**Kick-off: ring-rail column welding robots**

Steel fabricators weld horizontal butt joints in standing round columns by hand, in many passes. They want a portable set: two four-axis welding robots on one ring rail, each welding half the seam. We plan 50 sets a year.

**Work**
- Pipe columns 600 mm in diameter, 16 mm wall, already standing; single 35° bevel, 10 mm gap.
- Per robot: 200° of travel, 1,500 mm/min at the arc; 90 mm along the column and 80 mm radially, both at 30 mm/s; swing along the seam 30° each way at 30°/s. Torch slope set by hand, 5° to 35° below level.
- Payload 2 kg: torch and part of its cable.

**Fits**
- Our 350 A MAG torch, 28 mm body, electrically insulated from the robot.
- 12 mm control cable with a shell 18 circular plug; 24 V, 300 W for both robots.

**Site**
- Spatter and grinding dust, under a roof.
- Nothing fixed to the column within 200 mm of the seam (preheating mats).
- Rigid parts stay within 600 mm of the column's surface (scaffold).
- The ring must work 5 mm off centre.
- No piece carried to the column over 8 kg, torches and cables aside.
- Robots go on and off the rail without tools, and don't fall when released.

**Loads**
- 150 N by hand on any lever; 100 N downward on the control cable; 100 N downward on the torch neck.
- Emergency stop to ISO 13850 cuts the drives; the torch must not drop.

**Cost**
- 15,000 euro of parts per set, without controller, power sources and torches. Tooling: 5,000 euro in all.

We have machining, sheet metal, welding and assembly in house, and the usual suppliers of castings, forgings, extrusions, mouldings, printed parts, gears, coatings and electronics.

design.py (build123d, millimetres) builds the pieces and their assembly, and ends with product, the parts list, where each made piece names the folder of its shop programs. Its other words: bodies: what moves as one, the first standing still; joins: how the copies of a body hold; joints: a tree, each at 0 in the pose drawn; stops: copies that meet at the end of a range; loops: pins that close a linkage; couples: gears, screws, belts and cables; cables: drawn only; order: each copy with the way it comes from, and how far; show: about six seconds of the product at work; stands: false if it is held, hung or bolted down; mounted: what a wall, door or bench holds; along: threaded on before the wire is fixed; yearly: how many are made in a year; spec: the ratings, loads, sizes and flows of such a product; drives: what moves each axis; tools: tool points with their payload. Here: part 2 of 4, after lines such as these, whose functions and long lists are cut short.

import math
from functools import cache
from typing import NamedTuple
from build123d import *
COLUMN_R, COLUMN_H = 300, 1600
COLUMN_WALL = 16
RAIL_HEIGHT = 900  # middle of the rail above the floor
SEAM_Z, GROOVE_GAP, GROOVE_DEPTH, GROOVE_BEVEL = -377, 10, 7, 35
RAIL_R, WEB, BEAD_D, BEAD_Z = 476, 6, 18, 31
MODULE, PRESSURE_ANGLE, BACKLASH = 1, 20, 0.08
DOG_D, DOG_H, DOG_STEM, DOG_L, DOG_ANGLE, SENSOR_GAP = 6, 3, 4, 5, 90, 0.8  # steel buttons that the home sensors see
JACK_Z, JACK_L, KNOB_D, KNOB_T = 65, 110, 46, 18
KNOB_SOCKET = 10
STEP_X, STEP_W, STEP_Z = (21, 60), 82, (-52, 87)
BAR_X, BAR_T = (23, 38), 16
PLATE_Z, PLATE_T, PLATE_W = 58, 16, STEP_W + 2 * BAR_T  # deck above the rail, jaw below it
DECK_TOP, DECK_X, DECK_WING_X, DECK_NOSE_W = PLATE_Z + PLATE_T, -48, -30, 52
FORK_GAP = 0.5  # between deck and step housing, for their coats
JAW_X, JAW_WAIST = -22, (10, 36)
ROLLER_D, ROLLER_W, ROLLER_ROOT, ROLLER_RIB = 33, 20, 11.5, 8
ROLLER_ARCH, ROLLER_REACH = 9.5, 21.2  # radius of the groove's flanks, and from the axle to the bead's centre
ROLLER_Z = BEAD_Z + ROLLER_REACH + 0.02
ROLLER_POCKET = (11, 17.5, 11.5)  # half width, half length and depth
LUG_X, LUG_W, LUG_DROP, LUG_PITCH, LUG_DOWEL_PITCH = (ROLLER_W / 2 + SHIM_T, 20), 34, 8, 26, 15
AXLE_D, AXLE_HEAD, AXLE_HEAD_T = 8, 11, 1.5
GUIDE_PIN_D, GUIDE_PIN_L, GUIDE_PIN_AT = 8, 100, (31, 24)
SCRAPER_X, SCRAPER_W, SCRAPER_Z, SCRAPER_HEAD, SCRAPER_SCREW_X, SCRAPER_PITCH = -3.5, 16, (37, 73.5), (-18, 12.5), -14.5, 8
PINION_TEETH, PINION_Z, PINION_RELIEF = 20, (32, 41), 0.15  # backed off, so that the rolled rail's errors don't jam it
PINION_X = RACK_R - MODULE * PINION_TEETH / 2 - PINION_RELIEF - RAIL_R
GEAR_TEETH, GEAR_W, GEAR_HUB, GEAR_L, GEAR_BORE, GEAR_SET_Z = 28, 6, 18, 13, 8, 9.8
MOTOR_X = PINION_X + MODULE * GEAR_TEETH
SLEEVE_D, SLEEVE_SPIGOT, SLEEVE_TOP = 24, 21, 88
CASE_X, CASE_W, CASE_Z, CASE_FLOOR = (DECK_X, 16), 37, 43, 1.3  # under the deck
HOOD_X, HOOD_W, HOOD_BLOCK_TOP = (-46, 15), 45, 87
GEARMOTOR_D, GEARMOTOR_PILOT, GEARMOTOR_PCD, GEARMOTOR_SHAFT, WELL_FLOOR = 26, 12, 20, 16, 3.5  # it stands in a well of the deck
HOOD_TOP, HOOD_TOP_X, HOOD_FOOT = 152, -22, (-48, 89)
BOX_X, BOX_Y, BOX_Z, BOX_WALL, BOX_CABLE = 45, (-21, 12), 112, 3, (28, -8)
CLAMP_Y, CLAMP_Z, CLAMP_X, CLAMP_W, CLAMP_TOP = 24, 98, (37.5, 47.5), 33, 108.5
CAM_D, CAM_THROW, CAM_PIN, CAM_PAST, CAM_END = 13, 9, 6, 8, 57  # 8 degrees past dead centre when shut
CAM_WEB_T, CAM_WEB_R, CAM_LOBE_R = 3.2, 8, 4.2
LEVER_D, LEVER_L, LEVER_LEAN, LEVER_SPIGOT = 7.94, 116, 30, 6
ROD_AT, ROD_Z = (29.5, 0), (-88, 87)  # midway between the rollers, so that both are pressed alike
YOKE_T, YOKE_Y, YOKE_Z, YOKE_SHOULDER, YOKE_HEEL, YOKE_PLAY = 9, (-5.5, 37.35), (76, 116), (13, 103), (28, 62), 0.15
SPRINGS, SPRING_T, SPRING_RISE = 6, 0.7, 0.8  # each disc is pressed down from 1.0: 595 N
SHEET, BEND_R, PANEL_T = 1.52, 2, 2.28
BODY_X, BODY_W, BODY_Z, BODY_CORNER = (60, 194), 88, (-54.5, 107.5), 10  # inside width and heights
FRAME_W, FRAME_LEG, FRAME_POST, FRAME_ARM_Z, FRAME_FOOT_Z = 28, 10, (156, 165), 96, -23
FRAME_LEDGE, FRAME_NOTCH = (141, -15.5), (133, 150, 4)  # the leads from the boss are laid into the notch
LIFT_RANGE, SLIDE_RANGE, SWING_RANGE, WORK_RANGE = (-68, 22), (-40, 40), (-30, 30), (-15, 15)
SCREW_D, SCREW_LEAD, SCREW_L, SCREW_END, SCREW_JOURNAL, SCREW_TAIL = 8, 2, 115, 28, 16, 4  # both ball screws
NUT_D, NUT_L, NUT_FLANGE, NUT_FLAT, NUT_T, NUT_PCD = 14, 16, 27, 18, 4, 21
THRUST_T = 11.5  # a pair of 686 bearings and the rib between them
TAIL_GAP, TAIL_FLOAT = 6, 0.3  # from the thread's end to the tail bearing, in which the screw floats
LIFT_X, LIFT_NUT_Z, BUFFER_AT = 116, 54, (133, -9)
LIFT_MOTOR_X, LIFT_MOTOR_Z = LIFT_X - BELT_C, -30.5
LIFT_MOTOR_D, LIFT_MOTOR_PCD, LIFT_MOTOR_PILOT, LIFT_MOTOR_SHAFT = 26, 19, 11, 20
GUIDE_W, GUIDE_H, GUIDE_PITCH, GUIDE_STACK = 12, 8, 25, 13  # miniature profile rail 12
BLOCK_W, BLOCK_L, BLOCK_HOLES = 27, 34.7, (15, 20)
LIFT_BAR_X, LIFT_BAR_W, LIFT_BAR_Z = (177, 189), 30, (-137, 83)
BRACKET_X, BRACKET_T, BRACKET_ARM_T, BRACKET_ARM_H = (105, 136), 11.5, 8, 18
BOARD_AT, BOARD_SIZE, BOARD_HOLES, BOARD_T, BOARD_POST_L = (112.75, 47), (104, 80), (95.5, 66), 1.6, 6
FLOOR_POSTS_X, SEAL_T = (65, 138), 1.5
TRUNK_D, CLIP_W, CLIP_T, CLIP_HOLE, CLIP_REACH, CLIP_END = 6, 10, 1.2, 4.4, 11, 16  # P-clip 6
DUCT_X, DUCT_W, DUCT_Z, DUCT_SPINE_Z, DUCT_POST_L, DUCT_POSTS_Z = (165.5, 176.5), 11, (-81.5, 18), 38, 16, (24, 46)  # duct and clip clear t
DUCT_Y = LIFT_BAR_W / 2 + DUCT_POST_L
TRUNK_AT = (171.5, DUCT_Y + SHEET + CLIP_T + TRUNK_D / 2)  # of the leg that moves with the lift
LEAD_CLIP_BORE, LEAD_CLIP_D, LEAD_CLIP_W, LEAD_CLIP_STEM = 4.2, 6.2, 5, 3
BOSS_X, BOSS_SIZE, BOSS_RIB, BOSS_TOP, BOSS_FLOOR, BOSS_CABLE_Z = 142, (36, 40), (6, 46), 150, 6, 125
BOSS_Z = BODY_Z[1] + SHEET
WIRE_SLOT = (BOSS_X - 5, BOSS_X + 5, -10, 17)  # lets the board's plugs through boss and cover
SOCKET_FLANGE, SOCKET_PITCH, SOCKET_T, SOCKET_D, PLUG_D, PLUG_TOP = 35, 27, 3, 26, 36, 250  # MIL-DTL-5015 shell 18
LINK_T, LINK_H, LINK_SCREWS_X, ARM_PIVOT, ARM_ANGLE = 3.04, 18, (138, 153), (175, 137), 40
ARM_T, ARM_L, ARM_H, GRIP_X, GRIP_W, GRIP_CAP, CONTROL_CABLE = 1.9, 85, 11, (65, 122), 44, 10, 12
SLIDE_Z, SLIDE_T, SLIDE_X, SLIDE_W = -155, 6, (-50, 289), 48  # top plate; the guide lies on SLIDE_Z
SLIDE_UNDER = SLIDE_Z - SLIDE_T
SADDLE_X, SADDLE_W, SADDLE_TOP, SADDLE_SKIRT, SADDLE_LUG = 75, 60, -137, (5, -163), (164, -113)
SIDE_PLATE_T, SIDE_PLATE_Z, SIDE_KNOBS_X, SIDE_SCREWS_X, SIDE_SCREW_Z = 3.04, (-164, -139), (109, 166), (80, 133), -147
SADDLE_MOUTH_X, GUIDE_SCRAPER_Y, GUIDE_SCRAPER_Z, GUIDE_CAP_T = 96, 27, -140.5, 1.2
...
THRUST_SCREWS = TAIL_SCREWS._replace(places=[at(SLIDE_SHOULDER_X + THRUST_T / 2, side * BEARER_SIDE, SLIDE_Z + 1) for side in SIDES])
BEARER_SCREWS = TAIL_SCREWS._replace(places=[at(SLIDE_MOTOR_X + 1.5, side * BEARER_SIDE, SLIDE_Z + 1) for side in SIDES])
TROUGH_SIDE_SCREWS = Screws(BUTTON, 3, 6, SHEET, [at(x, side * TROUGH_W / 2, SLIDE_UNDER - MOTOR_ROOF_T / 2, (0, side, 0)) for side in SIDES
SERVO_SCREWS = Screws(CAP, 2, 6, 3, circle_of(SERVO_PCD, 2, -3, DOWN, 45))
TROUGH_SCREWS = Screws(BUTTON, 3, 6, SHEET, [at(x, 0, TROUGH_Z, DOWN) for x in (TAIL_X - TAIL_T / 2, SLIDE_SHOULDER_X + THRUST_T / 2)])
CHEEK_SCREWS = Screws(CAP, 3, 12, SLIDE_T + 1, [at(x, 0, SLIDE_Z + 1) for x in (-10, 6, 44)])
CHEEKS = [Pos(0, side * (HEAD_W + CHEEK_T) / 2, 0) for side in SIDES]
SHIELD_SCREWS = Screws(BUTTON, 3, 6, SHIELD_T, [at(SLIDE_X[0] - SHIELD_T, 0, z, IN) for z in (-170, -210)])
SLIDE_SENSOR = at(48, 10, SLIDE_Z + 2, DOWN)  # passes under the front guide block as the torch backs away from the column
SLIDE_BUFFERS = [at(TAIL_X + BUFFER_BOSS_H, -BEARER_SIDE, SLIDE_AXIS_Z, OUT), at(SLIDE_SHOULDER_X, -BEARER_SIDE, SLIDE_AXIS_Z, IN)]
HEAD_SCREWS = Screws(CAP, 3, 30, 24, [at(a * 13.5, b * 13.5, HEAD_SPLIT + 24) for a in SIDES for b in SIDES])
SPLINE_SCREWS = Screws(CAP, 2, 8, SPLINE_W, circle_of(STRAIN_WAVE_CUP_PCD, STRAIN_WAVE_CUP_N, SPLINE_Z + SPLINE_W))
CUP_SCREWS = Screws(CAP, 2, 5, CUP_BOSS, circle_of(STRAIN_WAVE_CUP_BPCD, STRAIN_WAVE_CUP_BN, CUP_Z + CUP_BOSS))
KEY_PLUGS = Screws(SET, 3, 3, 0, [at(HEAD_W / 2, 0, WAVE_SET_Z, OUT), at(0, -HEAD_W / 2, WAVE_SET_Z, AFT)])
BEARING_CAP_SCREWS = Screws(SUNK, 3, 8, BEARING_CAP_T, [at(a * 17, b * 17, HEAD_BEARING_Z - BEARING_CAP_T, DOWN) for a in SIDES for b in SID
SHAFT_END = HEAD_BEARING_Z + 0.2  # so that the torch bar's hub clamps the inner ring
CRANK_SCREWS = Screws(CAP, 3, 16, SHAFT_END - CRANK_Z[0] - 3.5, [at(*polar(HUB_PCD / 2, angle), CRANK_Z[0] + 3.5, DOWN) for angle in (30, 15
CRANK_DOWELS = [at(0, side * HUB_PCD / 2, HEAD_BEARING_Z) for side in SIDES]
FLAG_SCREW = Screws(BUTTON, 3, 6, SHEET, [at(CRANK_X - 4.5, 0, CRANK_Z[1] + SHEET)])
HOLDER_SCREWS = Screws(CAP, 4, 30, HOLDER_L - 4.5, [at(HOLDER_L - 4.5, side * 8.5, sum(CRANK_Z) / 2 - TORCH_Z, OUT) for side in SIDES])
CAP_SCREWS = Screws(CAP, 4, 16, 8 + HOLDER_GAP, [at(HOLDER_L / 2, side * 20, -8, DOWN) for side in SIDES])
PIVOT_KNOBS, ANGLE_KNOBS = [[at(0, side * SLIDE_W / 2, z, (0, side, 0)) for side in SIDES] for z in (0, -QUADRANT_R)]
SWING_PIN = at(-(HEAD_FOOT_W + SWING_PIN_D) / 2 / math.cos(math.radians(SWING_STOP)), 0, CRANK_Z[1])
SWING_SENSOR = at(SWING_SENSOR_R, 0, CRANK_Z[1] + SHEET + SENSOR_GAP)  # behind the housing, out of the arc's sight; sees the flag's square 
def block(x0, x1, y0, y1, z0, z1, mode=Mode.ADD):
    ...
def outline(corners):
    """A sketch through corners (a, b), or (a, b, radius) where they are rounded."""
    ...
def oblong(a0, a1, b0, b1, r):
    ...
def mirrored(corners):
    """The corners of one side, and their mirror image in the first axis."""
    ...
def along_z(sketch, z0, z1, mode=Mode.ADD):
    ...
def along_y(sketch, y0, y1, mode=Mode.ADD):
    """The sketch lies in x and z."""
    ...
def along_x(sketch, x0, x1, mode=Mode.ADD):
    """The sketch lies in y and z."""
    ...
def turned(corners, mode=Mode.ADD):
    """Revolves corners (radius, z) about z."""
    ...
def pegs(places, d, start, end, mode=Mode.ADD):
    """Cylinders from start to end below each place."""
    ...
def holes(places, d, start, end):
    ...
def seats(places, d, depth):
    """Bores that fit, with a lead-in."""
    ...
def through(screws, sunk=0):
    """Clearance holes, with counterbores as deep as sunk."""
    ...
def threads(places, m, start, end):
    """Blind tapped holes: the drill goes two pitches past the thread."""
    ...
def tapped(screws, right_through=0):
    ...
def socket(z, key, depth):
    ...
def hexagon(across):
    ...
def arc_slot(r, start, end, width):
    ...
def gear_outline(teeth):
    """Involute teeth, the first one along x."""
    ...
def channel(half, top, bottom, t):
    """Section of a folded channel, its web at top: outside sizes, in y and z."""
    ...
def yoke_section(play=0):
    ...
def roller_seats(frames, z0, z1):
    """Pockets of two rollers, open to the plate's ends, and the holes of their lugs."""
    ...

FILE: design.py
def make_deck():
    fork = STEP_W / 2 + FORK_GAP
    with BuildPart() as deck:
        along_z(outline(mirrored([(DECK_X, DECK_NOSE_W / 2, 4), (DECK_WING_X, DECK_NOSE_W / 2 + 6, 6), (DECK_WING_X, PLATE_W / 2, 3),
                                  (BAR_X[1], PLATE_W / 2), (BAR_X[1], fork + 1), (BAR_X[1] - 1, fork), (STEP_X[0], fork)])), PLATE_Z, DECK_TOP)
        holes([at(STEP_X[0] + 1, end * (fork - 1), DECK_TOP) for end in SIDES], 7, 0, PLATE_T)  # corner reliefs
        roller_seats(TOP_ROLLERS, PLATE_Z, PLATE_Z + ROLLER_POCKET[2])
        seats([at(PINION_X, 0, DECK_TOP)], SLEEVE_SPIGOT, PLATE_T)
        holes([at(MOTOR_X, 0, DECK_TOP)], GEARMOTOR_D + 1, 0, PLATE_T - WELL_FLOOR)
        seats([GEARMOTOR], GEARMOTOR_PILOT, WELL_FLOOR)
        through(GEARMOTOR_SCREWS.within([GEARMOTOR]))
        through(DECK_SCREWS.within(BARS), 7)
        tapped(CASE_SCREWS)
        tapped(HOOD_BLOCK_SCREWS)
        tapped(SCRAPER_SCREWS)
        holes([TRAVEL_SENSOR], SENSOR_D, TRAVEL_SENSOR.position.Z - DECK_TOP, 0)
        holes(within(DECK_DOWELS, [Rot(180, 0, 0)]), 4 + TIGHT, 0, 7.5)
    return deck.part


def make_jaw():
    with BuildPart() as jaw:
        along_z(outline(mirrored([(JAW_WAIST[0], JAW_WAIST[1] / 2, 6), (JAW_X, JAW_WAIST[1] / 2, 4), (JAW_X, PLATE_W / 2, 1), (BAR_X[1], PLATE_W / 2)])), -DECK_TOP, -PLATE_Z)
        roller_seats(JAW_ROLLERS, -PLATE_Z - ROLLER_POCKET[2], -PLATE_Z)
        tapped(JAW_SCRAPER_SCREWS)
        seats(within(GUIDE_PINS, [Pos(0, 0, PLATE_T)]), GUIDE_PIN_D + TIGHT, PLATE_T)
        holes([at(*ROD_AT, -PLATE_Z)], CLEARANCE[6], 0, PLATE_T)
    return jaw.part


def make_roller_lug():
    half, top = LUG_W / 2, PLATE_Z - ROLLER_Z
    with BuildPart() as lug:
        along_x(outline([(-half, -LUG_DROP, 2), (half, -LUG_DROP, 2), (half, top), (-half, top)]), *LUG_X)
        seats([at(LUG_X[1], 0, 0, OUT)], AXLE_D, LUG_X[1] - LUG_X[0])
        tapped(LUG_SCREWS, top + LUG_DROP)
        holes(LUG_DOWELS, 3 + TIGHT, 0, top + LUG_DROP)
    return lug.part


def roller_flank(steps):
    """Points of one flank, from the rim inward: a gothic arch that hugs the bead at 45 degrees, so that it doesn't dent it."""
    offset = (ROLLER_ARCH - BEAD_D / 2) / math.sqrt(2)
    radii = [ROLLER_D / 2 - k / steps * (ROLLER_D / 2 - ROLLER_ROOT - 1.2) for k in range(steps + 1)]
    return [(r, math.sqrt(ROLLER_ARCH ** 2 - (ROLLER_REACH + offset - r) ** 2) - offset) for r in radii]


def roller_foot():
    """Corner of the relief at the groove's root, where dirt can go."""
    r, z = roller_flank(1)[-1]
    return ROLLER_ROOT, z - (r - ROLLER_ROOT)


def make_roller():
    flank, half, rib = roller_flank(2), ROLLER_W / 2, BEARINGS["698"][1] / 2 - 1
    with BuildPart() as roller:
        with BuildSketch(Plane.XZ):
            with BuildLine():
                Polyline((rib, 0), (rib, half), (ROLLER_D / 2, half), flank[0])
                ThreePointArc(*flank)
                Polyline(flank[-1], roller_foot(), (ROLLER_ROOT, 0))
                mirror(about=Plane.XZ)
            make_face()
        revolve(axis=Axis.Z)
        seats([at(0, 0, side * half, (0, 0, side)) for side in SIDES], BEARING_SEATS["698"], half - ROLLER_RIB / 2)
    return roller.part


def roller_pin_profile():
    """Pressed into its lug from behind; the screw in its tip clamps shim, inner rings and spacer against the lug."""
    journal, seat, tip = (AXLE_D - SLIP / 2) / 2, (AXLE_D - TIGHT) / 2, 0.3 - ROLLER_W / 2
    return [(journal - LEAD_IN, tip), (journal, tip + LEAD_IN), (journal, LUG_X[0] - 0.8), (seat, LUG_X[0] - 0.3), (seat, LUG_X[1]), (AXLE_HEAD / 2, LUG_X[1]), (AXLE_HEAD / 2, LUG_X[1] + AXLE_HEAD_T)]


def make_roller_pin():
    profile = roller_pin_profile()
    with BuildPart() as pin:
        turned([(0, profile[0][1]), *profile, (0, profile[-1][1])])
        tapped(AXLE_SCREW)
    return pin.part


def make_scraper():
    half, (low, top), (x0, x1), neck = SCRAPER_W / 2, SCRAPER_Z, SCRAPER_HEAD, PLATE_Z + 0.5
    with BuildPart() as scraper:
        along_y(outline([(-half, low, 1), (half, low, 1), (half, neck, 2), (x1, neck, 1), (x1, top, 1), (x0, top, 1), (x0, neck, 1), (-half, neck, 2)]), -SHEET / 2, SHEET / 2)
        holes([at(0, 0, BEAD_Z, FORE)], BEAD_D + 0.7, -SHEET, SHEET)
        holes([at(x, 0, z, FORE) for x, z in SCRAPER_HOLES], CLEARANCE[3], -SHEET, SHEET)
    return scraper.part


def sleeve_profile():
    r = SLEEVE_SPIGOT / 2 - 0.02  # bonded in the deck with retaining compound: a press fit would pinch the lower bearing
    return [(r - 0.5, PLATE_Z), (r, PLATE_Z + 0.5), (r, DECK_TOP), (SLEEVE_D / 2, DECK_TOP), (SLEEVE_D / 2, SLEEVE_TOP - 0.5), (SLEEVE_D / 2 - 0.5, SLEEVE_TOP)]


def make_pinion_sleeve():
    with BuildPart() as sleeve:
        turned([(7, PLATE_Z), *sleeve_profile(), (7, SLEEVE_TOP)])
        seats([at(0, 0, SLEEVE_TOP), at(0, 0, PLATE_Z, DOWN)], BEARING_SEATS["688"], BEARING_W)
    return sleeve.part


def pinion_profile():
    """The teeth are chamfered below, to find the rack as the robot is set down."""
    top, r, collar, tip = SLEEVE_TOP - 0.3, (GEAR_BORE - SLIP) / 2, PLATE_Z - GEAR_L, MODULE * (PINION_TEETH / 2 + 1)
    return [(r - LEAD_IN, top), (r, top - LEAD_IN), (r, collar), (6.5, collar), (6.5, PINION_Z[1]), (tip, PINION_Z[1]), (tip, PINION_Z[0] + 1), (tip - 1, PINION_Z[0])]


def make_pinion_shaft():
    profile, flat = pinion_profile(), PLATE_Z - GEAR_SET_Z
    with BuildPart() as shaft:
        along_z(gear_outline(PINION_TEETH), *PINION_Z)
        Cylinder(profile[3][0], SLEEVE_TOP, align=STANDING)
        turned([(0, profile[0][1]), *profile, (0, PINION_Z[0])], Mode.INTERSECT)
        block(GEAR_BORE / 2 - 0.5, GEAR_BORE, -GEAR_BORE, GEAR_BORE, flat - 2.7, flat + 2.7, CUT)
        tapped(PINION_SCREW)
    return shaft.part


def make_transfer_gear():
    with BuildPart() as gear:
        along_z(gear_outline(GEAR_TEETH), 0.5, 0.5 + GEAR_W)
        turned([(0, 0), (5.2, 0), (5.2, 0.5), (GEAR_HUB / 2, 0.5), (GEAR_HUB / 2, GEAR_L - 0.5), (GEAR_HUB / 2 - 0.5, GEAR_L), (0, GEAR_L)])
        seats([at(0, 0, GEAR_L)], GEAR_BORE, GEAR_L)
        holes(GEAR_SET.places, GEAR_SET.m, -1, GEAR_HUB / 2 - 2)
    return gear.part


def make_gear_case():
    with BuildPart() as case:
        along_z(oblong(*CASE_X, -CASE_W / 2, CASE_W / 2, 4), CASE_Z, PLATE_Z)
        holes([at(x, 0, PLATE_Z) for x in (PINION_X, MOTOR_X)], MODULE * (GEAR_TEETH + 2) + 1.4, 0, PLATE_Z - CASE_Z - CASE_FLOOR)
        holes([at(PINION_X, 0, PLATE_Z)], MODULE * (PINION_TEETH + 2) + 1, 0, PLATE_Z - CASE_Z)
        holes([TRAVEL_SENSOR], 10.5, TRAVEL_SENSOR.position.Z - PLATE_Z, 0)  # room for the sensor's nut
        through(CASE_SCREWS)
    return case.part


def make_hood_block():
    with BuildPart() as base:
        along_z(oblong(*HOOD_X, -HOOD_W / 2, HOOD_W / 2, 1.5), DECK_TOP, HOOD_BLOCK_TOP)
        for x, d in ((PINION_X, SLEEVE_D + 1), (MOTOR_X, GEARMOTOR_D + 1)):
            holes([at(x, 0, HOOD_BLOCK_TOP)], d, 0, HOOD_BLOCK_TOP - DECK_TOP)
        holes([LEAD_BUSH], LEAD_BUSH_HOLE, 0, HOOD_BLOCK_TOP - DECK_TOP)  # way of the sensor's lead
        through(HOOD_BLOCK_SCREWS)
        tapped(HOOD_SCREWS)
        tapped(BOX_SCREWS)
    return base.part


def hood_slope():
    """Plane of the hood's slanting face: x runs up the slope, z points into the hood."""
    return Plane((HOOD_FOOT[0], 0, HOOD_FOOT[1]), x_dir=(HOOD_TOP_X - HOOD_FOOT[0], 0, HOOD_TOP - HOOD_FOOT[1]), z_dir=(HOOD_TOP - HOOD_FOOT[1], 0, HOOD_FOOT[0] - HOOD_TOP_X))


def make_upper_bracket():
    slope, half, rear = hood_slope(), HOOD_W / 2 + SHEET, HOOD_X[1] - 0.2
    length, bend = math.dist(HOOD_FOOT, (HOOD_TOP_X, HOOD_TOP)), BEND_R + SHEET
    inner_corner = SHEET * math.tan(math.atan2(HOOD_TOP - HOOD_FOOT[1], HOOD_TOP_X - HOOD_FOOT[0]) / 2)

    def on_slope(up, inward):
        point = slope.from_local_coords((up, 0, inward))
        return point.X, point.Z

    with BuildPart() as hood:
        extrude(slope * Plane.YZ * channel(half, 0, bend + 0.5, SHEET), length - 4, dir=slope.x_dir)
        for side in SIDES:
            along_y(outline([on_slope(0, bend), on_slope(length - 4, bend), on_slope(length - 4, bend + 1), (HOOD_TOP_X + 5, HOOD_TOP), (rear, HOOD_TOP),
                             (rear, DECK_TOP + 5), (rear - 5, DECK_TOP + 5, 2), (rear - 5, DECK_TOP + 0.5), (HOOD_FOOT[0] + 3, DECK_TOP + 0.5)]),
                    *sorted((side * half, side * (half - SHEET))))
        along_y(outline([on_slope(length - 5, 0), (HOOD_TOP_X, HOOD_TOP, bend), (rear, HOOD_TOP), (rear, HOOD_TOP - SHEET), (HOOD_TOP_X + inner_corner, HOOD_TOP - SHEET, BEND_R), on_slope(length - 5, SHEET)]),
                bend + 0.2 - half, half - bend - 0.2)
        through(HOOD_SCREWS)
        through(TIE_SCREWS)
    return hood.part


def make_terminal_box():
    with BuildPart() as box:
        along_x(oblong(-HOOD_W / 2, HOOD_W / 2, DECK_TOP + 0.5, HOOD_TOP, 1.5), HOOD_X[1], STEP_X[0])
        along_x(oblong(*BOX_Y, BOX_Z, HOOD_TOP, 3), STEP_X[0], BOX_X)
        along_x(oblong(BOX_Y[0] + BOX_WALL, BOX_Y[1] - BOX_WALL, BOX_Z + BOX_WALL, HOOD_TOP - BOX_WALL, 5), HOOD_X[1], BOX_X - BOX_WALL, CUT)
        through(BOX_SCREWS)
        holes([at(*BOX_CABLE, HOOD_TOP)], GROMMET_HOLE, 0, BOX_WALL + 2)
    return box.part


def make_clamp_block():
    y0, y1, lean = CLAMP_Y - CLAMP_W / 2, CLAMP_Y - CAM_D / 2 - 1, math.radians(LEVER_LEAN)
    flank = CLAMP_Y - LEVER_D / 2 / math.cos(lean)  # of the shut lever, level with its pivot
    with BuildPart() as bearing:
        block(*CLAMP_X, y0, CLAMP_Y + CLAMP_W / 2, STEP_Z[1], CLAMP_TOP)
        # the ear that stops the lever
        along_x(outline([(y0, STEP_Z[1]), (y1, STEP_Z[1]), (y1, CLAMP_Z + (flank - y1) / math.tan(lean)), (flank - (CLAMP_TOP - CLAMP_Z) * math.tan(lean), CLAMP_TOP), (y0, CLAMP_TOP)]), CLAMP_X[1], CAM_END - 1)
        seats([CAM * Rot(180, 0, 0)], CAM_D, CLAMP_X[1] - CLAMP_X[0])
        through(CLAMP_SCREWS, 5)
    return bearing.part


def eccentric_profile():
    r, end = CAM_D / 2 - 0.025, CAM_END - CLAMP_X[0]
    return [(r - 0.5, end), (r, end - 0.5), (r, -0.1)]


def make_eccentric():
    profile, flank = eccentric_profile(), math.degrees(math.acos((CAM_WEB_R - CAM_LOBE_R) / CAM_THROW))
    face = profile[-1][1]
    with BuildPart() as cam:
        turned([(0, profile[0][1]), *profile, (0, face)])
        with BuildSketch(Plane.XY.offset(face).rotated((0, 0, 90 + CAM_PAST))):  # the crank's web
            with BuildLine():
                hub, lobe = [[Vector(x, 0) + polar(r, angle) for angle in (flank, middle, -flank)] for x, r, middle in ((0, CAM_WEB_R, 180), (CAM_THROW, CAM_LOBE_R, 0))]
                ThreePointArc(*hub)
                ThreePointArc(*lobe)
                Line(hub[0], lobe[0])
                Line(hub[2], lobe[2])
            make_face()
        extrude(amount=CAM_WEB_T, dir=DOWN)
        pegs([Pos(*CAM_PIN_AT)], CAM_PIN, 1, CLAMP_X[0] - ROD_AT[0] + YOKE_T / 2)
        holes([LEVER_IN_CAM], LEVER_SPIGOT, -CAM_D, CAM_D)
    return cam.part


def lever_profile():
    r = (LEVER_SPIGOT + 0.025) / 2  # ground, and pressed into the eccentric
    return [(r - 0.5, -CAM_D / 2), (r, 0.5 - CAM_D / 2), (r, CAM_D / 2 + 0.1), (LEVER_D / 2, CAM_D / 2 + 0.1), (LEVER_D / 2, LEVER_L - 1), (LEVER_D / 2 - 1, LEVER_L)]


def make_clamp_lever():
    with BuildPart() as lever:
        turned([(0, -CAM_D / 2), *lever_profile(), (0, LEVER_L)])
    return lever.part


def make_yoke():
    """Brings the crank's pull over to the draw rod; its heel bears on the step housing's wall."""
    (y0, y1), (z0, z1), (shoulder_y, shoulder_z), (heel_y, heel_z) = YOKE_Y, YOKE_Z, YOKE_SHOULDER, YOKE_HEEL
    start, slot = CLAMP_Y + CAM_PIN_AT[0] - 0.5, CLAMP_Z + CAM_PIN_AT[1]
    with BuildPart() as yoke:
        along_z(yoke_section(), heel_z, shoulder_z)
        block(ROD_AT[0] - YOKE_T / 2, ROD_AT[0] + YOKE_T / 2, y0, y1, shoulder_z, z1)
        along_x(oblong(y0 - 10, shoulder_y, shoulder_z, z1 + 10, 3), *STEP_X, CUT)
        along_x(oblong(y0 - 10, heel_y, heel_z - 10, z0, 5), *STEP_X, CUT)
        with BuildSketch(Plane.YZ.offset(ROD_AT[0])):
            with Locations(((start + y1) / 2, slot)):
                SlotCenterToCenter(y1 - start, CAM_PIN + 0.06)
        extrude(amount=YOKE_T, both=True, mode=CUT)
        threads([at(*ROD_AT, z0, DOWN)], 6, 0, ROD_Z[1] - z0 + 2)
    return yoke.part


# ================================================================ body and lift
def make_body_frame():
    x0, (post_in, post_out), top = BODY_X[0], FRAME_POST, BODY_Z[1]
    leg, (notch_x0, notch_x1, notch_y) = x0 + FRAME_LEG, FRAME_NOTCH
    with BuildPart() as frame:
        along_y(outline([(x0, FRAME_FOOT_Z), (leg, FRAME_FOOT_Z), (leg, FRAME_ARM_Z, 6), (post_in, FRAME_ARM_Z, 6), (post_in, FRAME_LEDGE[1], 3.25), (*FRAME_LEDGE, 2),
                         (FRAME_LEDGE[0], FRAME_FOOT_Z), (post_in, FRAME_FOOT_Z, 3.25), (post_in, BODY_Z[0]), (post_out, BODY_Z[0]), (post_out, top), (x0, top)]), -FRAME_W / 2, FRAME_W / 2)
        along_z(oblong(notch_x0, notch_x1, notch_y, FRAME_W, 5), FRAME_ARM_Z, top, CUT)
        tapped(BODY_SCREWS, FRAME_LEG)
        holes(within(BODY_DOWELS, [Rot(180, 0, 0)]), 4 + EASY, 0, FRAME_LEG)
        through(LIFT_BLOCK_SCREWS)
        holes([at(x0, y, z, IN) for _, y, z in (place.position for place in LIFT_BLOCK_SCREWS.places) if z > FRAME_FOOT_Z], 4.5, 0, FRAME_LEG)  # ways for the driver
        tapped(DRIVE_PLATE_SCREWS)
        tapped(BOSS_SCREWS, 15)
        tapped(FLOOR_SCREWS._replace(places=FLOOR_SCREWS.places[:2]))
        threads(COVER_POST_AT + BOARD_POST_AT, 3, 0, 7)
        tail_seat(at(LIFT_X, 0, top), top - FRAME_FOOT_Z - SCREW_L)
        holes([LIFT_SENSOR], SENSOR_D, -SENSOR_L, 0)
        holes(LIFT_BUFFERS[1:], BUFFER_STEM + 0.1, 0, top - FRAME_ARM_Z)
        holes(LEAD_CLIPS, LEAD_CLIP_STEM + 0.1, 0, FRAME_LEG)
    return frame.part


def tail_seat(place, thread_end):
    """The tail bearing is pressed in from outside, against a shoulder."""
    seats([place], BEARING_SEATS["686"], thread_end - TAIL_GAP)
    holes([place], 11, 0, thread_end)


def thrust_seats(place):
    """Seats for the two bearings behind a ball screw's shoulder."""
    seats([place, place * at(0, 0, -THRUST_T, DOWN)], BEARING_SEATS["686"], BEARING_W)
    holes([place], 11, 0, THRUST_T)


def make_drive_plate():
    z0 = FRAME_FOOT_Z - THRUST_T
    with BuildPart() as plate:
        block(BODY_X[0], FRAME_POST[0] - 5, -FRAME_W / 2, FRAME_W / 2, z0, FRAME_FOOT_Z)
        block(LIFT_MOTOR_X - 14.5, LIFT_MOTOR_X + 15, -FRAME_W, FRAME_W, LIFT_MOTOR_Z, FRAME_FOOT_Z, CUT)
        thrust_seats(LIFT_SCREW)
        with BuildSketch(Plane.XY.offset(z0)):  # slots, to tighten the belt
            with Locations((LIFT_MOTOR_X + 0.3, 0)):
                SlotCenterToCenter(2, LIFT_MOTOR_PILOT + 0.1)
                with GridLocations(0, LIFT_MOTOR_PCD, 1, 2):
                    SlotCenterToCenter(2, CLEARANCE[3])
        extrude(amount=THRUST_T, mode=CUT)
        through(DRIVE_PLATE_SCREWS, 3)
        holes(FLOOR_POST_AT, 3, 0, THRUST_T)
        holes(LIFT_BUFFERS[:1], BUFFER_STEM + 0.1, 0, 5)
    return plate.part

def make_lift_bar():
    with BuildPart() as bar:
        block(*LIFT_BAR_X, -LIFT_BAR_W / 2, LIFT_BAR_W / 2, *LIFT_BAR_Z)
        block(LIFT_BAR_X[0], LIFT_GUIDE.position.X, -GUIDE_W / 2 - 0.05, GUIDE_W / 2 + 0.05, *LIFT_BAR_Z, CUT)  # seat of the guide
        tapped(LIFT_GUIDE_SCREWS)
        tapped(BRACKET_SCREWS)
        through(FOOT_SCREWS, 5)
        threads(DUCT_POST_AT, 3, 0, 7.5)
        holes([LIFT_DOG], DOG_D + 0.5, -DOG_H, 0)
        holes([LIFT_DOG], DOG_STEM + TIGHT, 0, LIFT_BAR_X[1] - LIFT_DOG.position.X)
    return bar.part


def make_cable_duct():
    """Carries the trunk through the floor with its back to the arc, so that the cable neither slides nor is pushed. One wall runs on past the clip, as a spine."""
    (x0, x1), (z0, z1), end = DUCT_X, DUCT_Z, TRUNK_AT[0] + CLIP_END - 0.5
    start, stop = x0 + BEND_R + SHEET + 0.3, x1 - BEND_R - SHEET - 0.3
    low, top = DUCT_POSTS_Z[0] - CLIP_W / 2, DUCT_POSTS_Z[1] + CLIP_W / 2
    with BuildPart() as duct:
        along_z(Pos(0, DUCT_Y + DUCT_W / 2) * Rot(0, 0, -90) * channel(DUCT_W / 2, x0, x1, SHEET), z0, DUCT_SPINE_Z)
        block(stop, x1, DUCT_Y, DUCT_Y + DUCT_W, z1, DUCT_SPINE_Z, CUT)
        along_y(outline([(start, low), (end, low, 2), (end, top, 2), (x1, top, 2), (start, DUCT_SPINE_Z)]), DUCT_Y, DUCT_Y + SHEET)
        holes(DUCT_POST_AT, CLEARANCE[3], -DUCT_POST_L - SHEET, 0)
    return duct.part


def make_nut_bracket():
    (x0, x1), y0, z0 = BRACKET_X, -LIFT_BAR_W / 2, LIFT_NUT_Z
    with BuildPart() as bracket:
        along_z(outline([(x0, y0 - BRACKET_ARM_T, 3), (LIFT_BAR_X[1], y0 - BRACKET_ARM_T), (LIFT_BAR_X[1], y0), (x1, y0, 5), (x1, -y0, 3), (x0, -y0, 3)]), z0, z0 + BRACKET_T)
        block(x1, LIFT_BAR_X[1], y0 - BRACKET_ARM_T, y0, z0, z0 + BRACKET_ARM_H)
        block(LIFT_BAR_X[0] - 5, LIFT_BAR_X[1], y0 - BRACKET_ARM_T, y0, z0, LIFT_BAR_Z[1])
        seats([LIFT_NUT * Rot(180, 0, 0)], NUT_D, BRACKET_T)
        tapped(NUT_SCREWS.within([LIFT_NUT]), BRACKET_T)
        through(BRACKET_SCREWS)
    return bracket.part


def cover_corners():
    """Outside of the body, in x and z: top, outer face and the bevel under it."""
    x1, z0 = BODY_X[1], BODY_Z[0] - SHEET
    return [(BODY_X[0], BOSS_Z), (x1, BOSS_Z, BEND_R + SHEET), (x1, z0 + BODY_CORNER, BEND_R + SHEET), (x1 - BODY_CORNER, z0)]


def wire_slot(gap=0):
    x0, x1, y0, y1 = WIRE_SLOT
    return oblong(x0 - gap, x1 + gap, y0 - gap, y1 + gap, 3.5)


def make_body_cover():
    x1, z0, lean = BODY_X[1], BODY_Z[0] - SHEET, SHEET / math.sqrt(2)
    with BuildPart() as cover:
        along_y(outline([*cover_corners(), (x1 - BODY_CORNER - lean, z0 + lean), (x1 - SHEET, z0 + BODY_CORNER + SHEET * math.tan(math.pi / 8), BEND_R),
                         (x1 - SHEET, BODY_Z[1], BEND_R), (BODY_X[0], BODY_Z[1])]), -BODY_W / 2, BODY_W / 2)
        # notch for the lift bar
        with Locations(Pos(x1 - BODY_CORNER, 0, z0) * Rot(0, -45, 0)):
            Box(19, LIFT_BAR_W + 2, 2 * SHEET + 1, mode=CUT)
        through(BOSS_SCREWS)
        along_z(wire_slot(1), BODY_Z[1], BOSS_Z, CUT)
    return cover.part


def body_side(side):
    with BuildPart() as panel:
        along_y(outline([*cover_corners(), (BODY_X[0], BODY_Z[0] - SHEET)]), *sorted((side * BODY_W / 2, side * (BODY_W / 2 + PANEL_T))))
        through(COVER_SCREWS)
    return panel.part


def make_side_panel():
    return body_side(-1)


def make_service_panel():
    """Comes off by three screws, and lays the board and all its plugs open."""
    return body_side(1)


def lift_opening(gap):
    """Corners of the notch round the lift bar and its guide, on one side."""
    return [(LIFT_BAR_X[0] - gap, LIFT_BAR_W / 2 + gap), (LIFT_BAR_X[0] - gap, GUIDE_W / 2 + gap), (LIFT_GUIDE.position.X - GUIDE_H - gap, GUIDE_W / 2 + gap)]


def make_floor_panel():
    x1, half = BODY_X[1] - BODY_CORNER - 1.5, BODY_W / 2 - 0.3
    with BuildPart() as panel:
        along_z(outline(mirrored([(BODY_X[0], half, 1), (x1, half, 1), (x1, LIFT_BAR_W / 2 + 1.5), *lift_opening(1.5)])), BODY_Z[0] - SHEET, BODY_Z[0])
        through(FLOOR_SCREWS)
        holes([FLOOR_KNOB], CLEARANCE[3], 0, SHEET)
        along_z(oblong(DUCT_X[0] - 1.5, BODY_X[1], DUCT_Y - 1.5, BODY_W, 3), BODY_Z[0] - SHEET, BODY_Z[0], CUT)  # way of the duct
    return panel.part


def make_lift_wiper():
    x0, x1, z1 = FRAME_POST[1] - 1, BODY_X[1] - BODY_CORNER - 1.5, BODY_Z[0] - SHEET
    near, far, duct = -LIFT_BAR_W / 2 - 7, BODY_W / 2 - 0.3, DUCT_X[0] - 7
    with BuildPart() as wiper:
        along_z(outline([(x0, near, 2), (x1, near, 2), *mirrored([(x1, LIFT_BAR_W / 2), *lift_opening(0)])[::-1], (x1, far, 1), (DUCT_X[1], far), (DUCT_X[1], DUCT_Y),
                         (DUCT_X[0], DUCT_Y, BEND_R + SHEET), (DUCT_X[0], far), (duct, far, 1), (duct, DUCT_Y - 8, 2), (x0, DUCT_Y - 14, 2)]), z1 - SEAL_T, z1)
    return wiper.part


def make_gap_seal():
    """A dust flap round the step housing: it lies on the edges of cover and panels, and holds no pressure."""
    half, z0, z1 = BODY_W / 2 + 1, STEP_Z[0], BODY_Z[1] + 1
    with BuildPart() as seal:
        along_x(outline([(half, z0), (half, z1), (-half, z1), (-half, z0), (-STEP_W / 2, z0), (-STEP_W / 2, STEP_Z[1], 3), (STEP_W / 2, STEP_Z[1], 3), (STEP_W / 2, z0)]), BODY_X[0] - SEAL_T, BODY_X[0])
    return seal.part


def make_driver_board():
    with BuildPart() as board:
        with BuildSketch():
            RectangleRounded(*BOARD_SIZE, 2)
            with Locations(*BOARD_CORNERS):
                Circle(1.6, mode=CUT)
        extrude(amount=BOARD_T)
    return board.part


def make_boss():
    half_x, half_y, floor = BOSS_SIZE[0] / 2, BOSS_SIZE[1] / 2, BOSS_Z + BOSS_FLOOR
    with BuildPart() as boss:
        along_z(oblong(BOSS_X - half_x, BOSS_X + half_x, -half_y, half_y, 2), BOSS_Z, BOSS_TOP)
        along_z(oblong(BOSS_X - half_x, BOSS_X - half_x + BOSS_RIB[0], -BOSS_RIB[1] / 2, BOSS_RIB[1] / 2, 1), BOSS_Z, BOSS_TOP)  # the links end against this rib
        along_z(oblong(BOSS_X - half_x + 3, BOSS_X + half_x - 3, -9, 9, 7.5), floor, BOSS_TOP, CUT)
        holes([at(BOSS_X, 0, BOSS_TOP)], SOCKET_D + 0.2, 0, 8)
        along_z(wire_slot(), BOSS_Z, floor + 12, CUT)
        holes([at(BOSS_X - half_x, 0, BOSS_CABLE_Z, IN)], GROMMET_HOLE, 0, 5)
        through(BOSS_SCREWS)
        tapped(SOCKET_SCREWS)
        tapped(LINK_SCREWS)
    return boss.part


def make_cable_link():
    x0, z0, z1 = BOSS_X - BOSS_SIZE[0] / 2 + BOSS_RIB[0] + 1.5, ARM_PIVOT[1] - LINK_H / 2, ARM_PIVOT[1] + LINK_H / 2
    with BuildPart() as link:
        along_y(outline([(x0, z0, 1), (ARM_PIVOT[0] + LINK_H / 2, z0, 8), (ARM_PIVOT[0] + LINK_H / 2, z1, 8), (x0, z1, 1)]), -LINK_T / 2, LINK_T / 2)
        holes([at(x, 0, ARM_PIVOT[1], FORE) for x in LINK_SCREWS_X], CLEARANCE[4], -LINK_T, LINK_T)
        holes([at(ARM_PIVOT[0], 0, ARM_PIVOT[1], FORE)], CLEARANCE[6], -LINK_T, LINK_T)
    return link.part


def make_cable_arm():
    half, bend = BOSS_SIZE[1] / 2, BEND_R + ARM_T
    with BuildPart() as arm:
        along_x(channel(half, ARM_H, ARM_H - bend - 0.5, ARM_T), -4, ARM_L)
        for side in SIDES:
            along_y(outline([(-4, ARM_H - bend), (-8, 3, 2), (-8, -9, 7), (ARM_L, -9, 1), (ARM_L, ARM_H - bend)]), *sorted((side * half, side * (half - ARM_T))))
        through(ARM_SCREWS)
        through(GRIP_SCREWS)
    return arm.part


def arm_spacer_length():
    return BOSS_SIZE[1] - 2 * ARM_T


def make_arm_spacer():
    with BuildPart() as spacer:
        turned([(3, 0), (5.5, 0), (6, 0.5), (6, arm_spacer_length() - 0.5), (5.5, arm_spacer_length()), (3, arm_spacer_length())])
    return spacer.part


def make_cable_grip():
    (x0, x1), tongue = GRIP_X, BOSS_SIZE[1] / 2 - ARM_T - BEND_R - 0.5
    with BuildPart() as grip:
        along_z(outline(mirrored([(x0, tongue, 2), (ARM_L + 2.5, tongue, 3.5), (ARM_L + 2.5, GRIP_W / 2, 1), (x1, GRIP_W / 2, 1)])), -9, ARM_H - ARM_T)
        holes([at(x1 + 0.5, 0, ARM_H)], CONTROL_CABLE, 0, 2 * ARM_H)
        along_z(oblong(ARM_L + 6, x1 - 16, -16, 16, 5), -9, ARM_H, CUT)
        tapped(GRIP_SCREWS)
        tapped(GRIP_CAP_SCREWS)
    return grip.part


def make_grip_cap():
    x0 = GRIP_X[1] + 1
    with BuildPart() as cap:
        along_z(outline(mirrored([(x0, GRIP_W / 2, 1), (x0 + GRIP_CAP, GRIP_W / 2, 4)])), -9, ARM_H - ARM_T)
        holes([at(x0 - 0.5, 0, ARM_H)], CONTROL_CABLE, 0, 2 * ARM_H)
        through(GRIP_CAP_SCREWS)
    return cap.part


# ================================================================ slide
def make_saddle():
    half, (skirt, hem), x1 = SADDLE_W / 2, SADDLE_SKIRT, LIFT_BAR_X[0]
    with BuildPart() as saddle:
        block(SADDLE_X, x1, -half, half, hem, SADDLE_TOP)
        block(SADDLE_X, x1, skirt - half, half - skirt, hem, SLIDE_Z + 2, CUT)
        block(SADDLE_X, x1, skirt - half, BLOCK_W / 2 + 0.5, hem, SLIDE_Z + GUIDE_STACK, CUT)
        along_z(oblong(SADDLE_X - 10, SADDLE_MOUTH_X, skirt - half, half - skirt, 7.5), hem, SLIDE_Z + GUIDE_STACK, CUT)  # way of the cheek's screw
        block(SADDLE_LUG[0], x1, -LIFT_BAR_W / 2, LIFT_BAR_W / 2, SADDLE_TOP, SADDLE_LUG[1])
        block(NUT_ARM_X[0] - 0.03, NUT_ARM_X[1] + 0.03, half - skirt, half, hem, SADDLE_TOP, CUT)  # key way of the nut arm
        through(SLIDE_BLOCK_SCREWS)
        tapped(FOOT_SCREWS, x1 - SADDLE_LUG[0])
        tapped(SIDE_KNOBS)
        tapped(SIDE_SCREWS._replace(places=SIDE_SCREWS.places[:1]), skirt)
        tapped(SIDE_SCREWS._replace(places=SIDE_SCREWS.places[1:]))
        tapped(GUIDE_SCRAPER_SCREWS.within(GUIDE_SCRAPERS))
        tapped(NUT_ARM_SCREW, half - skirt - BLOCK_W / 2)
        tapped(CONNECTOR_SCREW)
    return saddle.part


def make_side_plate():
    with BuildPart() as plate:
        along_y(oblong(SADDLE_X, LIFT_BAR_X[0], *SIDE_PLATE_Z, 1.5), SADDLE_W / 2, SADDLE_W / 2 + SIDE_PLATE_T)
        through(SIDE_KNOBS)
        through(SIDE_SCREWS)
    return plate.part


def make_guide_scraper():
    """Knocks spatter and slag off the guide before it reaches the blocks' seals."""
    half, tongue, rail, hem, foot = SADDLE_W / 2, BLOCK_W / 2, GUIDE_W / 2 + 0.35, GUIDE_SCRAPER_Z - 3.5, SLIDE_Z + 3
    with BuildPart() as scraper:
        along_x(Rot(0, 0, 90) * outline(mirrored([(SADDLE_TOP - 0.3, half, 1), (hem, half, 1), (hem, tongue, 2), (foot, tongue, 1), (foot, rail), (SLIDE_Z + GUIDE_H + 0.35, rail)])), 0, SHEET)
        through(GUIDE_SCRAPER_SCREWS)
    return scraper.part


def make_nut_arm():
    half, (low, high), inner = BEARER_W / 2, TONGUE_Z, SADDLE_W / 2 - SADDLE_SKIRT[0]
    with BuildPart() as arm:
        along_x(outline([(-half, SLIDE_AXIS_Z - 10, 3), (half, SLIDE_AXIS_Z - 10, 3), (half, low, 2), (SADDLE_W / 2, low, 2), (SADDLE_W / 2, SADDLE_TOP - 2), (inner, SADDLE_TOP - 2),
                         (inner, high - 0.5, 2), (-half, high - 0.5, 3)]), *NUT_ARM_X)
        seats([SLIDE_NUT * Rot(180, 0, 0)], NUT_D, NUT_ARM_X[1] - NUT_ARM_X[0])
        tapped(NUT_SCREWS.within([SLIDE_NUT]), NUT_ARM_X[1] - NUT_ARM_X[0])
        through(NUT_ARM_SCREW)
    return arm.part


def make_top_plate():
    with BuildPart() as plate:
        along_z(oblong(*SLIDE_X, -SLIDE_W / 2, SLIDE_W / 2, 1), SLIDE_UNDER, SLIDE_Z + 1)
        block(*SLIDE_X, -GUIDE_W / 2 - 0.05, GUIDE_W / 2 + 0.05, SLIDE_Z, SLIDE_Z + 1, CUT)  # seat of the guide
        tapped(SLIDE_GUIDE_SCREWS, SLIDE_T)
        through(TAIL_SCREWS)
        through(THRUST_SCREWS)
        through(BEARER_SCREWS)
        tapped(JUNCTION_SCREWS, SLIDE_T + 1)
        through(CHEEK_SCREWS.within(CHEEKS))
        holes([at(*SLIDE_CABLE, SLIDE_Z + 1)], GROMMET_HOLE, 0, SLIDE_T + 1)
        holes([at(*SLIDE_CABLE, SLIDE_Z + 1)], GROMMET_HOLE + 2, GROMMET_WALL, SLIDE_T + 1)
        holes([SLIDE_SENSOR], SENSOR_D, -SENSOR_L, 0)
    return plate.part


def bearer_section():
    """The bearers of the slide's screw; cables pass beside the foot."""
    half, foot, floor = BEARER_W / 2, BEARER_FOOT / 2, TROUGH_Z + SHEET
    return outline([(half, SLIDE_UNDER), (-half, SLIDE_UNDER), (-half, BEARER_WAIST + 3, 1), (-foot, floor), (foot, floor), (half, BEARER_WAIST + 3, 1)])


def make_tail_bearer():
    with BuildPart() as bearer:
        along_x(bearer_section(), TAIL_X - TAIL_T, TAIL_X)
        pegs(SLIDE_BUFFERS[:1], BUFFER_BOSS_D, 0, BUFFER_BOSS_H)
        tail_seat(at(TAIL_X - TAIL_T, 0, SLIDE_AXIS_Z, IN), TAIL_T)
        tapped(TAIL_SCREWS)
        tapped(TROUGH_SCREWS)
        holes(SLIDE_BUFFERS[:1], BUFFER_STEM + 0.1, 0, 5)
    return bearer.part


def make_thrust_bearer():
    with BuildPart() as bearer:
        along_x(bearer_section(), SLIDE_SHOULDER_X, SLIDE_SHOULDER_X + THRUST_T)
        thrust_seats(SLIDE_SCREW)
        tapped(THRUST_SCREWS)
        tapped(TROUGH_SCREWS)
        holes(SLIDE_BUFFERS[1:], BUFFER_STEM + 0.1, 0, 5)
    return bearer.part


def make_motor_bearer():
    half = TROUGH_W / 2 - SHEET - 0.04
    with BuildPart() as bearer:
        along_x(bearer_section(), SLIDE_MOTOR_X - SERVO_SCREWS.grip, SLIDE_MOTOR_X + MOTOR_COLLAR)
        block(*MOTOR_ROOF_X, -half, half, SLIDE_UNDER - MOTOR_ROOF_T, SLIDE_UNDER)  # carries the housing's rear end
        holes([SLIDE_MOTOR], SERVO_D + 0.3, -MOTOR_COLLAR, 0)
        seats([SLIDE_MOTOR], SERVO_PILOT, SERVO_SCREWS.grip)
        through(SERVO_SCREWS.within([SLIDE_MOTOR]))
        tapped(BEARER_SCREWS)
        tapped(TROUGH_SIDE_SCREWS)
    return bearer.part


def make_slide_housing():
    (x0, x1), half, bend, top = TROUGH_X, TROUGH_W / 2, BEND_R + SHEET, SLIDE_UNDER - 0.3
    with BuildPart() as housing:
        along_x(channel(half, TROUGH_Z, top, SHEET), x0, x1 - bend - 1)
        along_y(outline([(x1 - bend - 1, TROUGH_Z), (x1, TROUGH_Z, bend), (x1, top), (x1 - SHEET, top), (x1 - SHEET, TROUGH_Z + SHEET, BEND_R), (x1 - bend - 1, TROUGH_Z + SHEET)]), bend + 0.2 - half, half - bend - 0.2)
        block(*TROUGH_SLOT[:2], 0, half, TROUGH_SLOT[2], top, CUT)  # way of the nut arm
        through(TROUGH_SCREWS)
        through(TROUGH_SIDE_SCREWS)
    return housing.part


def make_cheek():
    (x, z), x0, (first, last) = PIVOT, SLIDE_X[0], [TORCH_ANGLE - 90 + end for end in WORK_RANGE]
    rim = [Vector(x, z) + polar(QUADRANT_R + QUADRANT_RIM, angle) for angle in (first - QUADRANT_ENDS, (first + last) / 2, last + QUADRANT_ENDS)]
    with BuildPart() as cheek:
        with BuildSketch(Plane.XZ) as side:
            with BuildLine():
                Polyline(rim[2], CHEEK_KNEE, CHEEK_REAR, (CHEEK_REAR[0], SLIDE_UNDER), (x0, SLIDE_UNDER), (x0, CHEEK_NOSE_Z), rim[0])
                ThreePointArc(*rim)
            make_face()
            for corner in (rim[0], rim[2], CHEEK_KNEE, (x0, CHEEK_NOSE_Z)):
                fillet(side.vertices().sort_by_distance(corner)[0], 8)
        extrude(amount=CHEEK_T / 2, both=True)
        holes([at(x, 0, z, FORE)], PIVOT_D, -CHEEK_T, CHEEK_T)
        along_y(Pos(x, z) * arc_slot(QUADRANT_R, first, last, PIVOT_D + 0.1), -CHEEK_T, CHEEK_T, CUT)
        tapped(CHEEK_SCREWS)
        tapped(SHIELD_SCREWS)
    return cheek.part


def make_spatter_shield():
    half, (z0, z1) = SHIELD_W / 2, SHIELD_Z
    with BuildPart() as shield:
        along_x(outline([(half, z1, 3), (-half, z1, 3), (-half, z0 + 8, 3), (8 - half, z0, 3), (half - 8, z0, 3), (half, z0 + 8, 3)]), SLIDE_X[0] - SHIELD_T, SLIDE_X[0])
        through(SHIELD_SCREWS.within(CHEEKS))
    return shield.part


# ================================================================ swing head
def make_swing_mount():
    half = HEAD_W / 2
    with BuildPart() as mount:
        along_z(oblong(-half, half, -half, half, 3), HEAD_SPLIT, HEAD_TOP)
        holes([at(0, 0, HEAD_TOP)], SERVO_D + 1, 0, HEAD_TOP - SWING_MOTOR_Z)
        holes([at(0, 0, SWING_MOTOR_Z)], SERVO_PILOT, 0, SERVO_SCREWS.grip)
        seats([at(0, 0, HEAD_SPLIT, DOWN)], SPLINE_D, SWING_MOTOR_Z - SERVO_SCREWS.grip - HEAD_SPLIT)
        through(SERVO_SCREWS.within([Pos(0, 0, SWING_MOTOR_Z)]))
        through(HEAD_SCREWS, HEAD_TOP - HEAD_SPLIT - HEAD_SCREWS.grip)
        holes(PIVOT_KNOBS, 6, 0, SLIDE_W / 2)
        holes(KEY_PLUGS.places, KEY_PLUGS.m, 0, half / 2)  # ways for the set screws and their key, plugged to keep the grease in
    return mount.part


def make_swing_housing():
    half, foot, lug, shoulder = HEAD_W / 2, HEAD_FOOT_W / 2, SENSOR_LUG_W / 2, CUP_Z - FLANGE_T
    with BuildPart() as housing:
        along_z(oblong(-half, half, -half, half, 3), HEAD_FOOT_Z, HEAD_SPLIT)
        along_z(outline(mirrored([(-foot, foot, 4), (foot, foot, 4), (foot, lug, 6), (SWING_SENSOR_R + lug, lug, 3)])), HEAD_BOTTOM, HEAD_FOOT_Z)
        seats([at(0, 0, HEAD_SPLIT)], SPLINE_D, HEAD_SPLIT - SPLINE_Z)
        holes([at(0, 0, SPLINE_Z)], CUP_ROOM, 0, SPLINE_Z - HEAD_BOTTOM)
        holes([at(0, 0, HEAD_BOTTOM, DOWN)], OUTER_SHOULDER, 0, CUP_Z + 0.5 - HEAD_BOTTOM)
        seats([at(0, 0, HEAD_BOTTOM, DOWN)], CROSSED_ROLLER_BEARING_OD, shoulder - HEAD_BOTTOM)
        tapped(SPLINE_SCREWS)
        tapped(HEAD_SCREWS)
        tapped(BEARING_CAP_SCREWS)
        holes(ANGLE_KNOBS, 6, 0, SLIDE_W / 2)
        holes([SWING_SENSOR], SENSOR_D, -SENSOR_L, 0)
    return housing.part


def make_bearing_cap():
    half = HEAD_FOOT_W / 2
    with BuildPart() as cap:
        along_z(oblong(-half, half, -half, half, 4), HEAD_BEARING_Z - BEARING_CAP_T, HEAD_BEARING_Z)
        holes([at(0, 0, HEAD_BEARING_Z)], OUTER_SHOULDER, 0, BEARING_CAP_T)
        through(BEARING_CAP_SCREWS)
    return cap.part


def swing_shaft_profile():
    """The spigot centres the flexspline on the journal; both are ground in one setting."""
    r, shoulder, spigot, top = (CROSSED_ROLLER_BEARING_D - SLIP / 2) / 2, CUP_Z - FLANGE_T, (STRAIN_WAVE_CUP_BORE - SLIP / 4) / 2, CUP_Z + SPIGOT_H
    return [(r - LEAD_IN, SHAFT_END), (r, SHAFT_END + LEAD_IN), (r, shoulder), (FLANGE_D / 2, shoulder), (FLANGE_D / 2, CUP_Z), (spigot, CUP_Z), (spigot, top - LEAD_IN), (spigot - LEAD_IN, top)]


def make_swing_shaft():
    profile = swing_shaft_profile()
    with BuildPart() as shaft:
        turned([(0, SHAFT_END), *profile, (0, profile[-1][1])])
        tapped(CUP_SCREWS)
        tapped(CRANK_SCREWS)
        holes(within(CRANK_DOWELS, [Rot(180, 0, 0)]), 3 + EASY, 0, 6)
    return shaft.part


def make_torch_bar():
    with BuildPart() as bar:
        block(-CRANK_X, CRANK_X, -CRANK_W / 2, CRANK_W / 2, *CRANK_Z)
        pegs([at(0, 0, HEAD_BEARING_Z)], FLANGE_D, 0, HEAD_BEARING_Z - CRANK_Z[1])
        through(CRANK_SCREWS, 3.5)
        holes(CRANK_DOWELS, 3 + TIGHT, 0, 6)
        tapped(HOLDER_SCREWS.within(HOLDERS))
        tapped(FLAG_SCREW, CRANK_Z[1] - CRANK_Z[0])
        holes([SWING_PIN], SWING_PIN_D + TIGHT, 0, CRANK_Z[1] - CRANK_Z[0])
    return bar.part


def make_swing_flag():
    """Lies under the sensor all through one half of the swing; its heel butts on the rear holder."""
    (inner, outer), heel = FLAG_R, FLAG_SCREW.places[0].position.X - 4
    with BuildPart() as flag:
        along_z(outline([(inner, 0), (heel, 0), (heel, -4, 1), (CRANK_X, -4), (CRANK_X, CRANK_W / 2, 2), (*polar(outer, FLAG_ARC), 2), (*polar(inner, FLAG_ARC), 1)]), CRANK_Z[1], CRANK_Z[1] + SHEET)
        through(FLAG_SCREW)
    return flag.part


def make_torch_holder():
    half, top = HOLDER_W / 2, HOLDER_TOP - TORCH_Z
    with BuildPart() as holder:
        along_x(outline([(half, HOLDER_GAP), (half, 16, 3), (CRANK_W / 2 + 2, top, 3), (-CRANK_W / 2 - 2, top, 3), (-half, 16, 3), (-half, HOLDER_GAP)]), 0, HOLDER_L)
        holes([at(HOLDER_L, 0, 0, OUT)], BUSH_D, 0, HOLDER_L)
        through(HOLDER_SCREWS, 5)
        tapped(CAP_SCREWS)
    return holder.part


def make_holder_cap():
    half = HOLDER_W / 2
    with BuildPart() as cap:
        along_x(outline([(half, -HOLDER_GAP), (half, -8), (16, -8), (16, -14, 2), (9, -HOLDER_CAP, 4), (-9, -HOLDER_CAP, 4), (-16, -14, 2), (-16, -8), (-half, -8), (-half, -HOLDER_GAP)]), 0, HOLDER_L)
        holes([at(HOLDER_L, 0, 0, OUT)], BUSH_D, 0, HOLDER_L)
        through(CAP_SCREWS)
    return cap.part


def make_torch_bush():
    with BuildPart() as bush:
        turned([(TORCH_D / 2, 0), (BUSH_D / 2, 0), (BUSH_D / 2, HOLDER_L), (TORCH_D / 2, HOLDER_L)])
        block(0, BUSH_D, -1.3, 1.3, 0, HOLDER_L, CUT)
    return bush.part

# ================================================================ bought parts
def make_screw(kind, m, length):
    shank = [(m / 2, -length + 0.6 * PITCH[m]), (m / 2 - 0.6 * PITCH[m], -length), (0, -length)]
    with BuildPart() as screw:
        if kind == CAP:
            head, key = CAP_HEADS[m]
            turned([(0, m), (head / 2 - m / 10, m), (head / 2, 0.9 * m), (head / 2, 0), (m / 2, 0), *shank])
            socket(m, key, 0.55 * m)
        elif kind == BUTTON:
            head, high, key = BUTTON_HEADS[m]
            with BuildSketch(Plane.XZ):
                with BuildLine():
                    Polyline((head / 2, 0.15 * high), (head / 2, 0), (m / 2, 0), *shank, (0, high), (0.6 * key, high))
                    RadiusArc((0.6 * key, high), (head / 2, 0.15 * high), 0.55 * head)
                make_face()
            revolve(axis=Axis.Z)
            socket(high, key, 0.65 * high)
        elif kind == SUNK:
            turned([(0, 0), (1.12 * m, 0), (m / 2, -0.62 * m), *shank])
            socket(0, BUTTON_HEADS[m][2], 0.44 * m)
        else:
            turned([(0, 0), (m / 2, 0), *shank])
            socket(0, m / 2 - 0.1 * (m == 2), 0.4 * length)
    return screw.part


def make_nut(m, across, high):
    with BuildPart() as nut:
        along_z(hexagon(across), 0, high)
        turned([(m / 2, 0), (across / 2, 0), (0.6 * across, 0.06 * across), (0.6 * across, high - 0.06 * across), (across / 2, high), (m / 2, high)], Mode.INTERSECT)
    return nut.part


def make_lock_nut():
    with BuildPart() as nut:
        add(make_nut(6, 10, 5.2))
        turned([(3, 5.2), (4.7, 5.2), (4.7, 6.3), (4, 7), (3, 7)])
    return nut.part


def make_pin(d, length):
    with BuildPart() as pin:
        Cylinder(d / 2, length, align=STANDING)
        chamfer(pin.edges().filter_by(GeomType.CIRCLE), 0.1 * d)
    return pin.part


def make_tube(bore, outside, z0, z1):
    with BuildPart() as tube:
        turned([(bore / 2, z0), (outside / 2, z0), (outside / 2, z1), (bore / 2, z1)])
    return tube.part


def make_inner_ring(size):
    bore, _, width, shoulder = BEARINGS[size]
    return make_tube(bore, shoulder, 0, width)


def make_ring_spacer(size, length):
    """Lies between two inner rings, so that what clamps them doesn't bear on the balls."""
    bore, _, _, shoulder = BEARINGS[size]
    return make_tube(bore + 0.05, shoulder - 0.2, 0, length)


def make_outer_ring(size):
    _, outside, width, shoulder = BEARINGS[size]
    seal, rim = shoulder / 2 + 0.05, outside / 2 - 1.1
    with BuildPart() as ring:
        turned([(seal, 0.3), (rim, 0.3), (rim, 0), (outside / 2, 0), (outside / 2, width), (rim, width), (rim, width - 0.3), (seal, width - 0.3)])
    return ring.part


def make_column():
    r, root = COLUMN_R, COLUMN_R - GROOVE_DEPTH
    low, high = RAIL_HEIGHT + SEAM_Z - GROOVE_GAP / 2, RAIL_HEIGHT + SEAM_Z + GROOVE_GAP / 2
    with BuildPart() as column:
        turned([(r - COLUMN_WALL, 0), (r, 0), (r, low), (root, low), (root, high), (r, high + GROOVE_DEPTH * math.tan(math.radians(GROOVE_BEVEL))), (r, COLUMN_H), (r - COLUMN_WALL, COLUMN_H)])
    return column.part


def make_jack_bolt():
    with BuildPart() as bolt:
        along_z(hexagon(16), 0, 6.4)
        turned([(0, 0), (10, 0), (10, 5.2), (8, 6.4), (0, 6.4)], Mode.INTERSECT)
        turned([(0, 0), (5, 0), (5, 0.9 - JACK_L), (4.1, -JACK_L), (0, -JACK_L)])
    return bolt.part


def make_jack_knob():
    r, face, back = KNOB_D / 2, KNOB_SOCKET, KNOB_SOCKET - KNOB_T
    with BuildPart() as knob:
        turned([(5.1, face), (r - 4, face), (r, face - 3), (r, back + 2), (r - 2, back), (5.1, back)])
        holes(circle_of(KNOB_D + 15, 6, face), 21, 0, KNOB_T)
        socket(face, 15.92, KNOB_SOCKET)
    return knob.part


def make_disc_springs():
    """Springs 12.5 x 6.2, set against each other, as preloaded."""
    rise, (inner, outer), t = SPRING_RISE, (3.1, 6.25), SPRING_T
    with BuildPart() as stack:
        for k in range(SPRINGS):
            low, high = -rise * (k + 1), -rise * k
            a, b = (inner, outer) if k % 2 else (outer, inner)
            turned([(a, high + 0.02 * (k > 0)), (b, low + t), (b, low), (a, high - t)])
    return stack.part


def motor_can(d, z0, z1, pilot, shaft):
    """A motor's case from its face at z0, with its pilot and the room of its shaft."""
    turned([(0, z0), (d / 2 - 0.4, z0), (d / 2, z0 + 0.4), (d / 2, z1 - 0.4), (d / 2 - 0.4, z1), (0, z1)])
    if pilot:
        pegs(HERE, pilot, 0, 1.5)
        holes(HERE, shaft + 0.06, -15, 2)
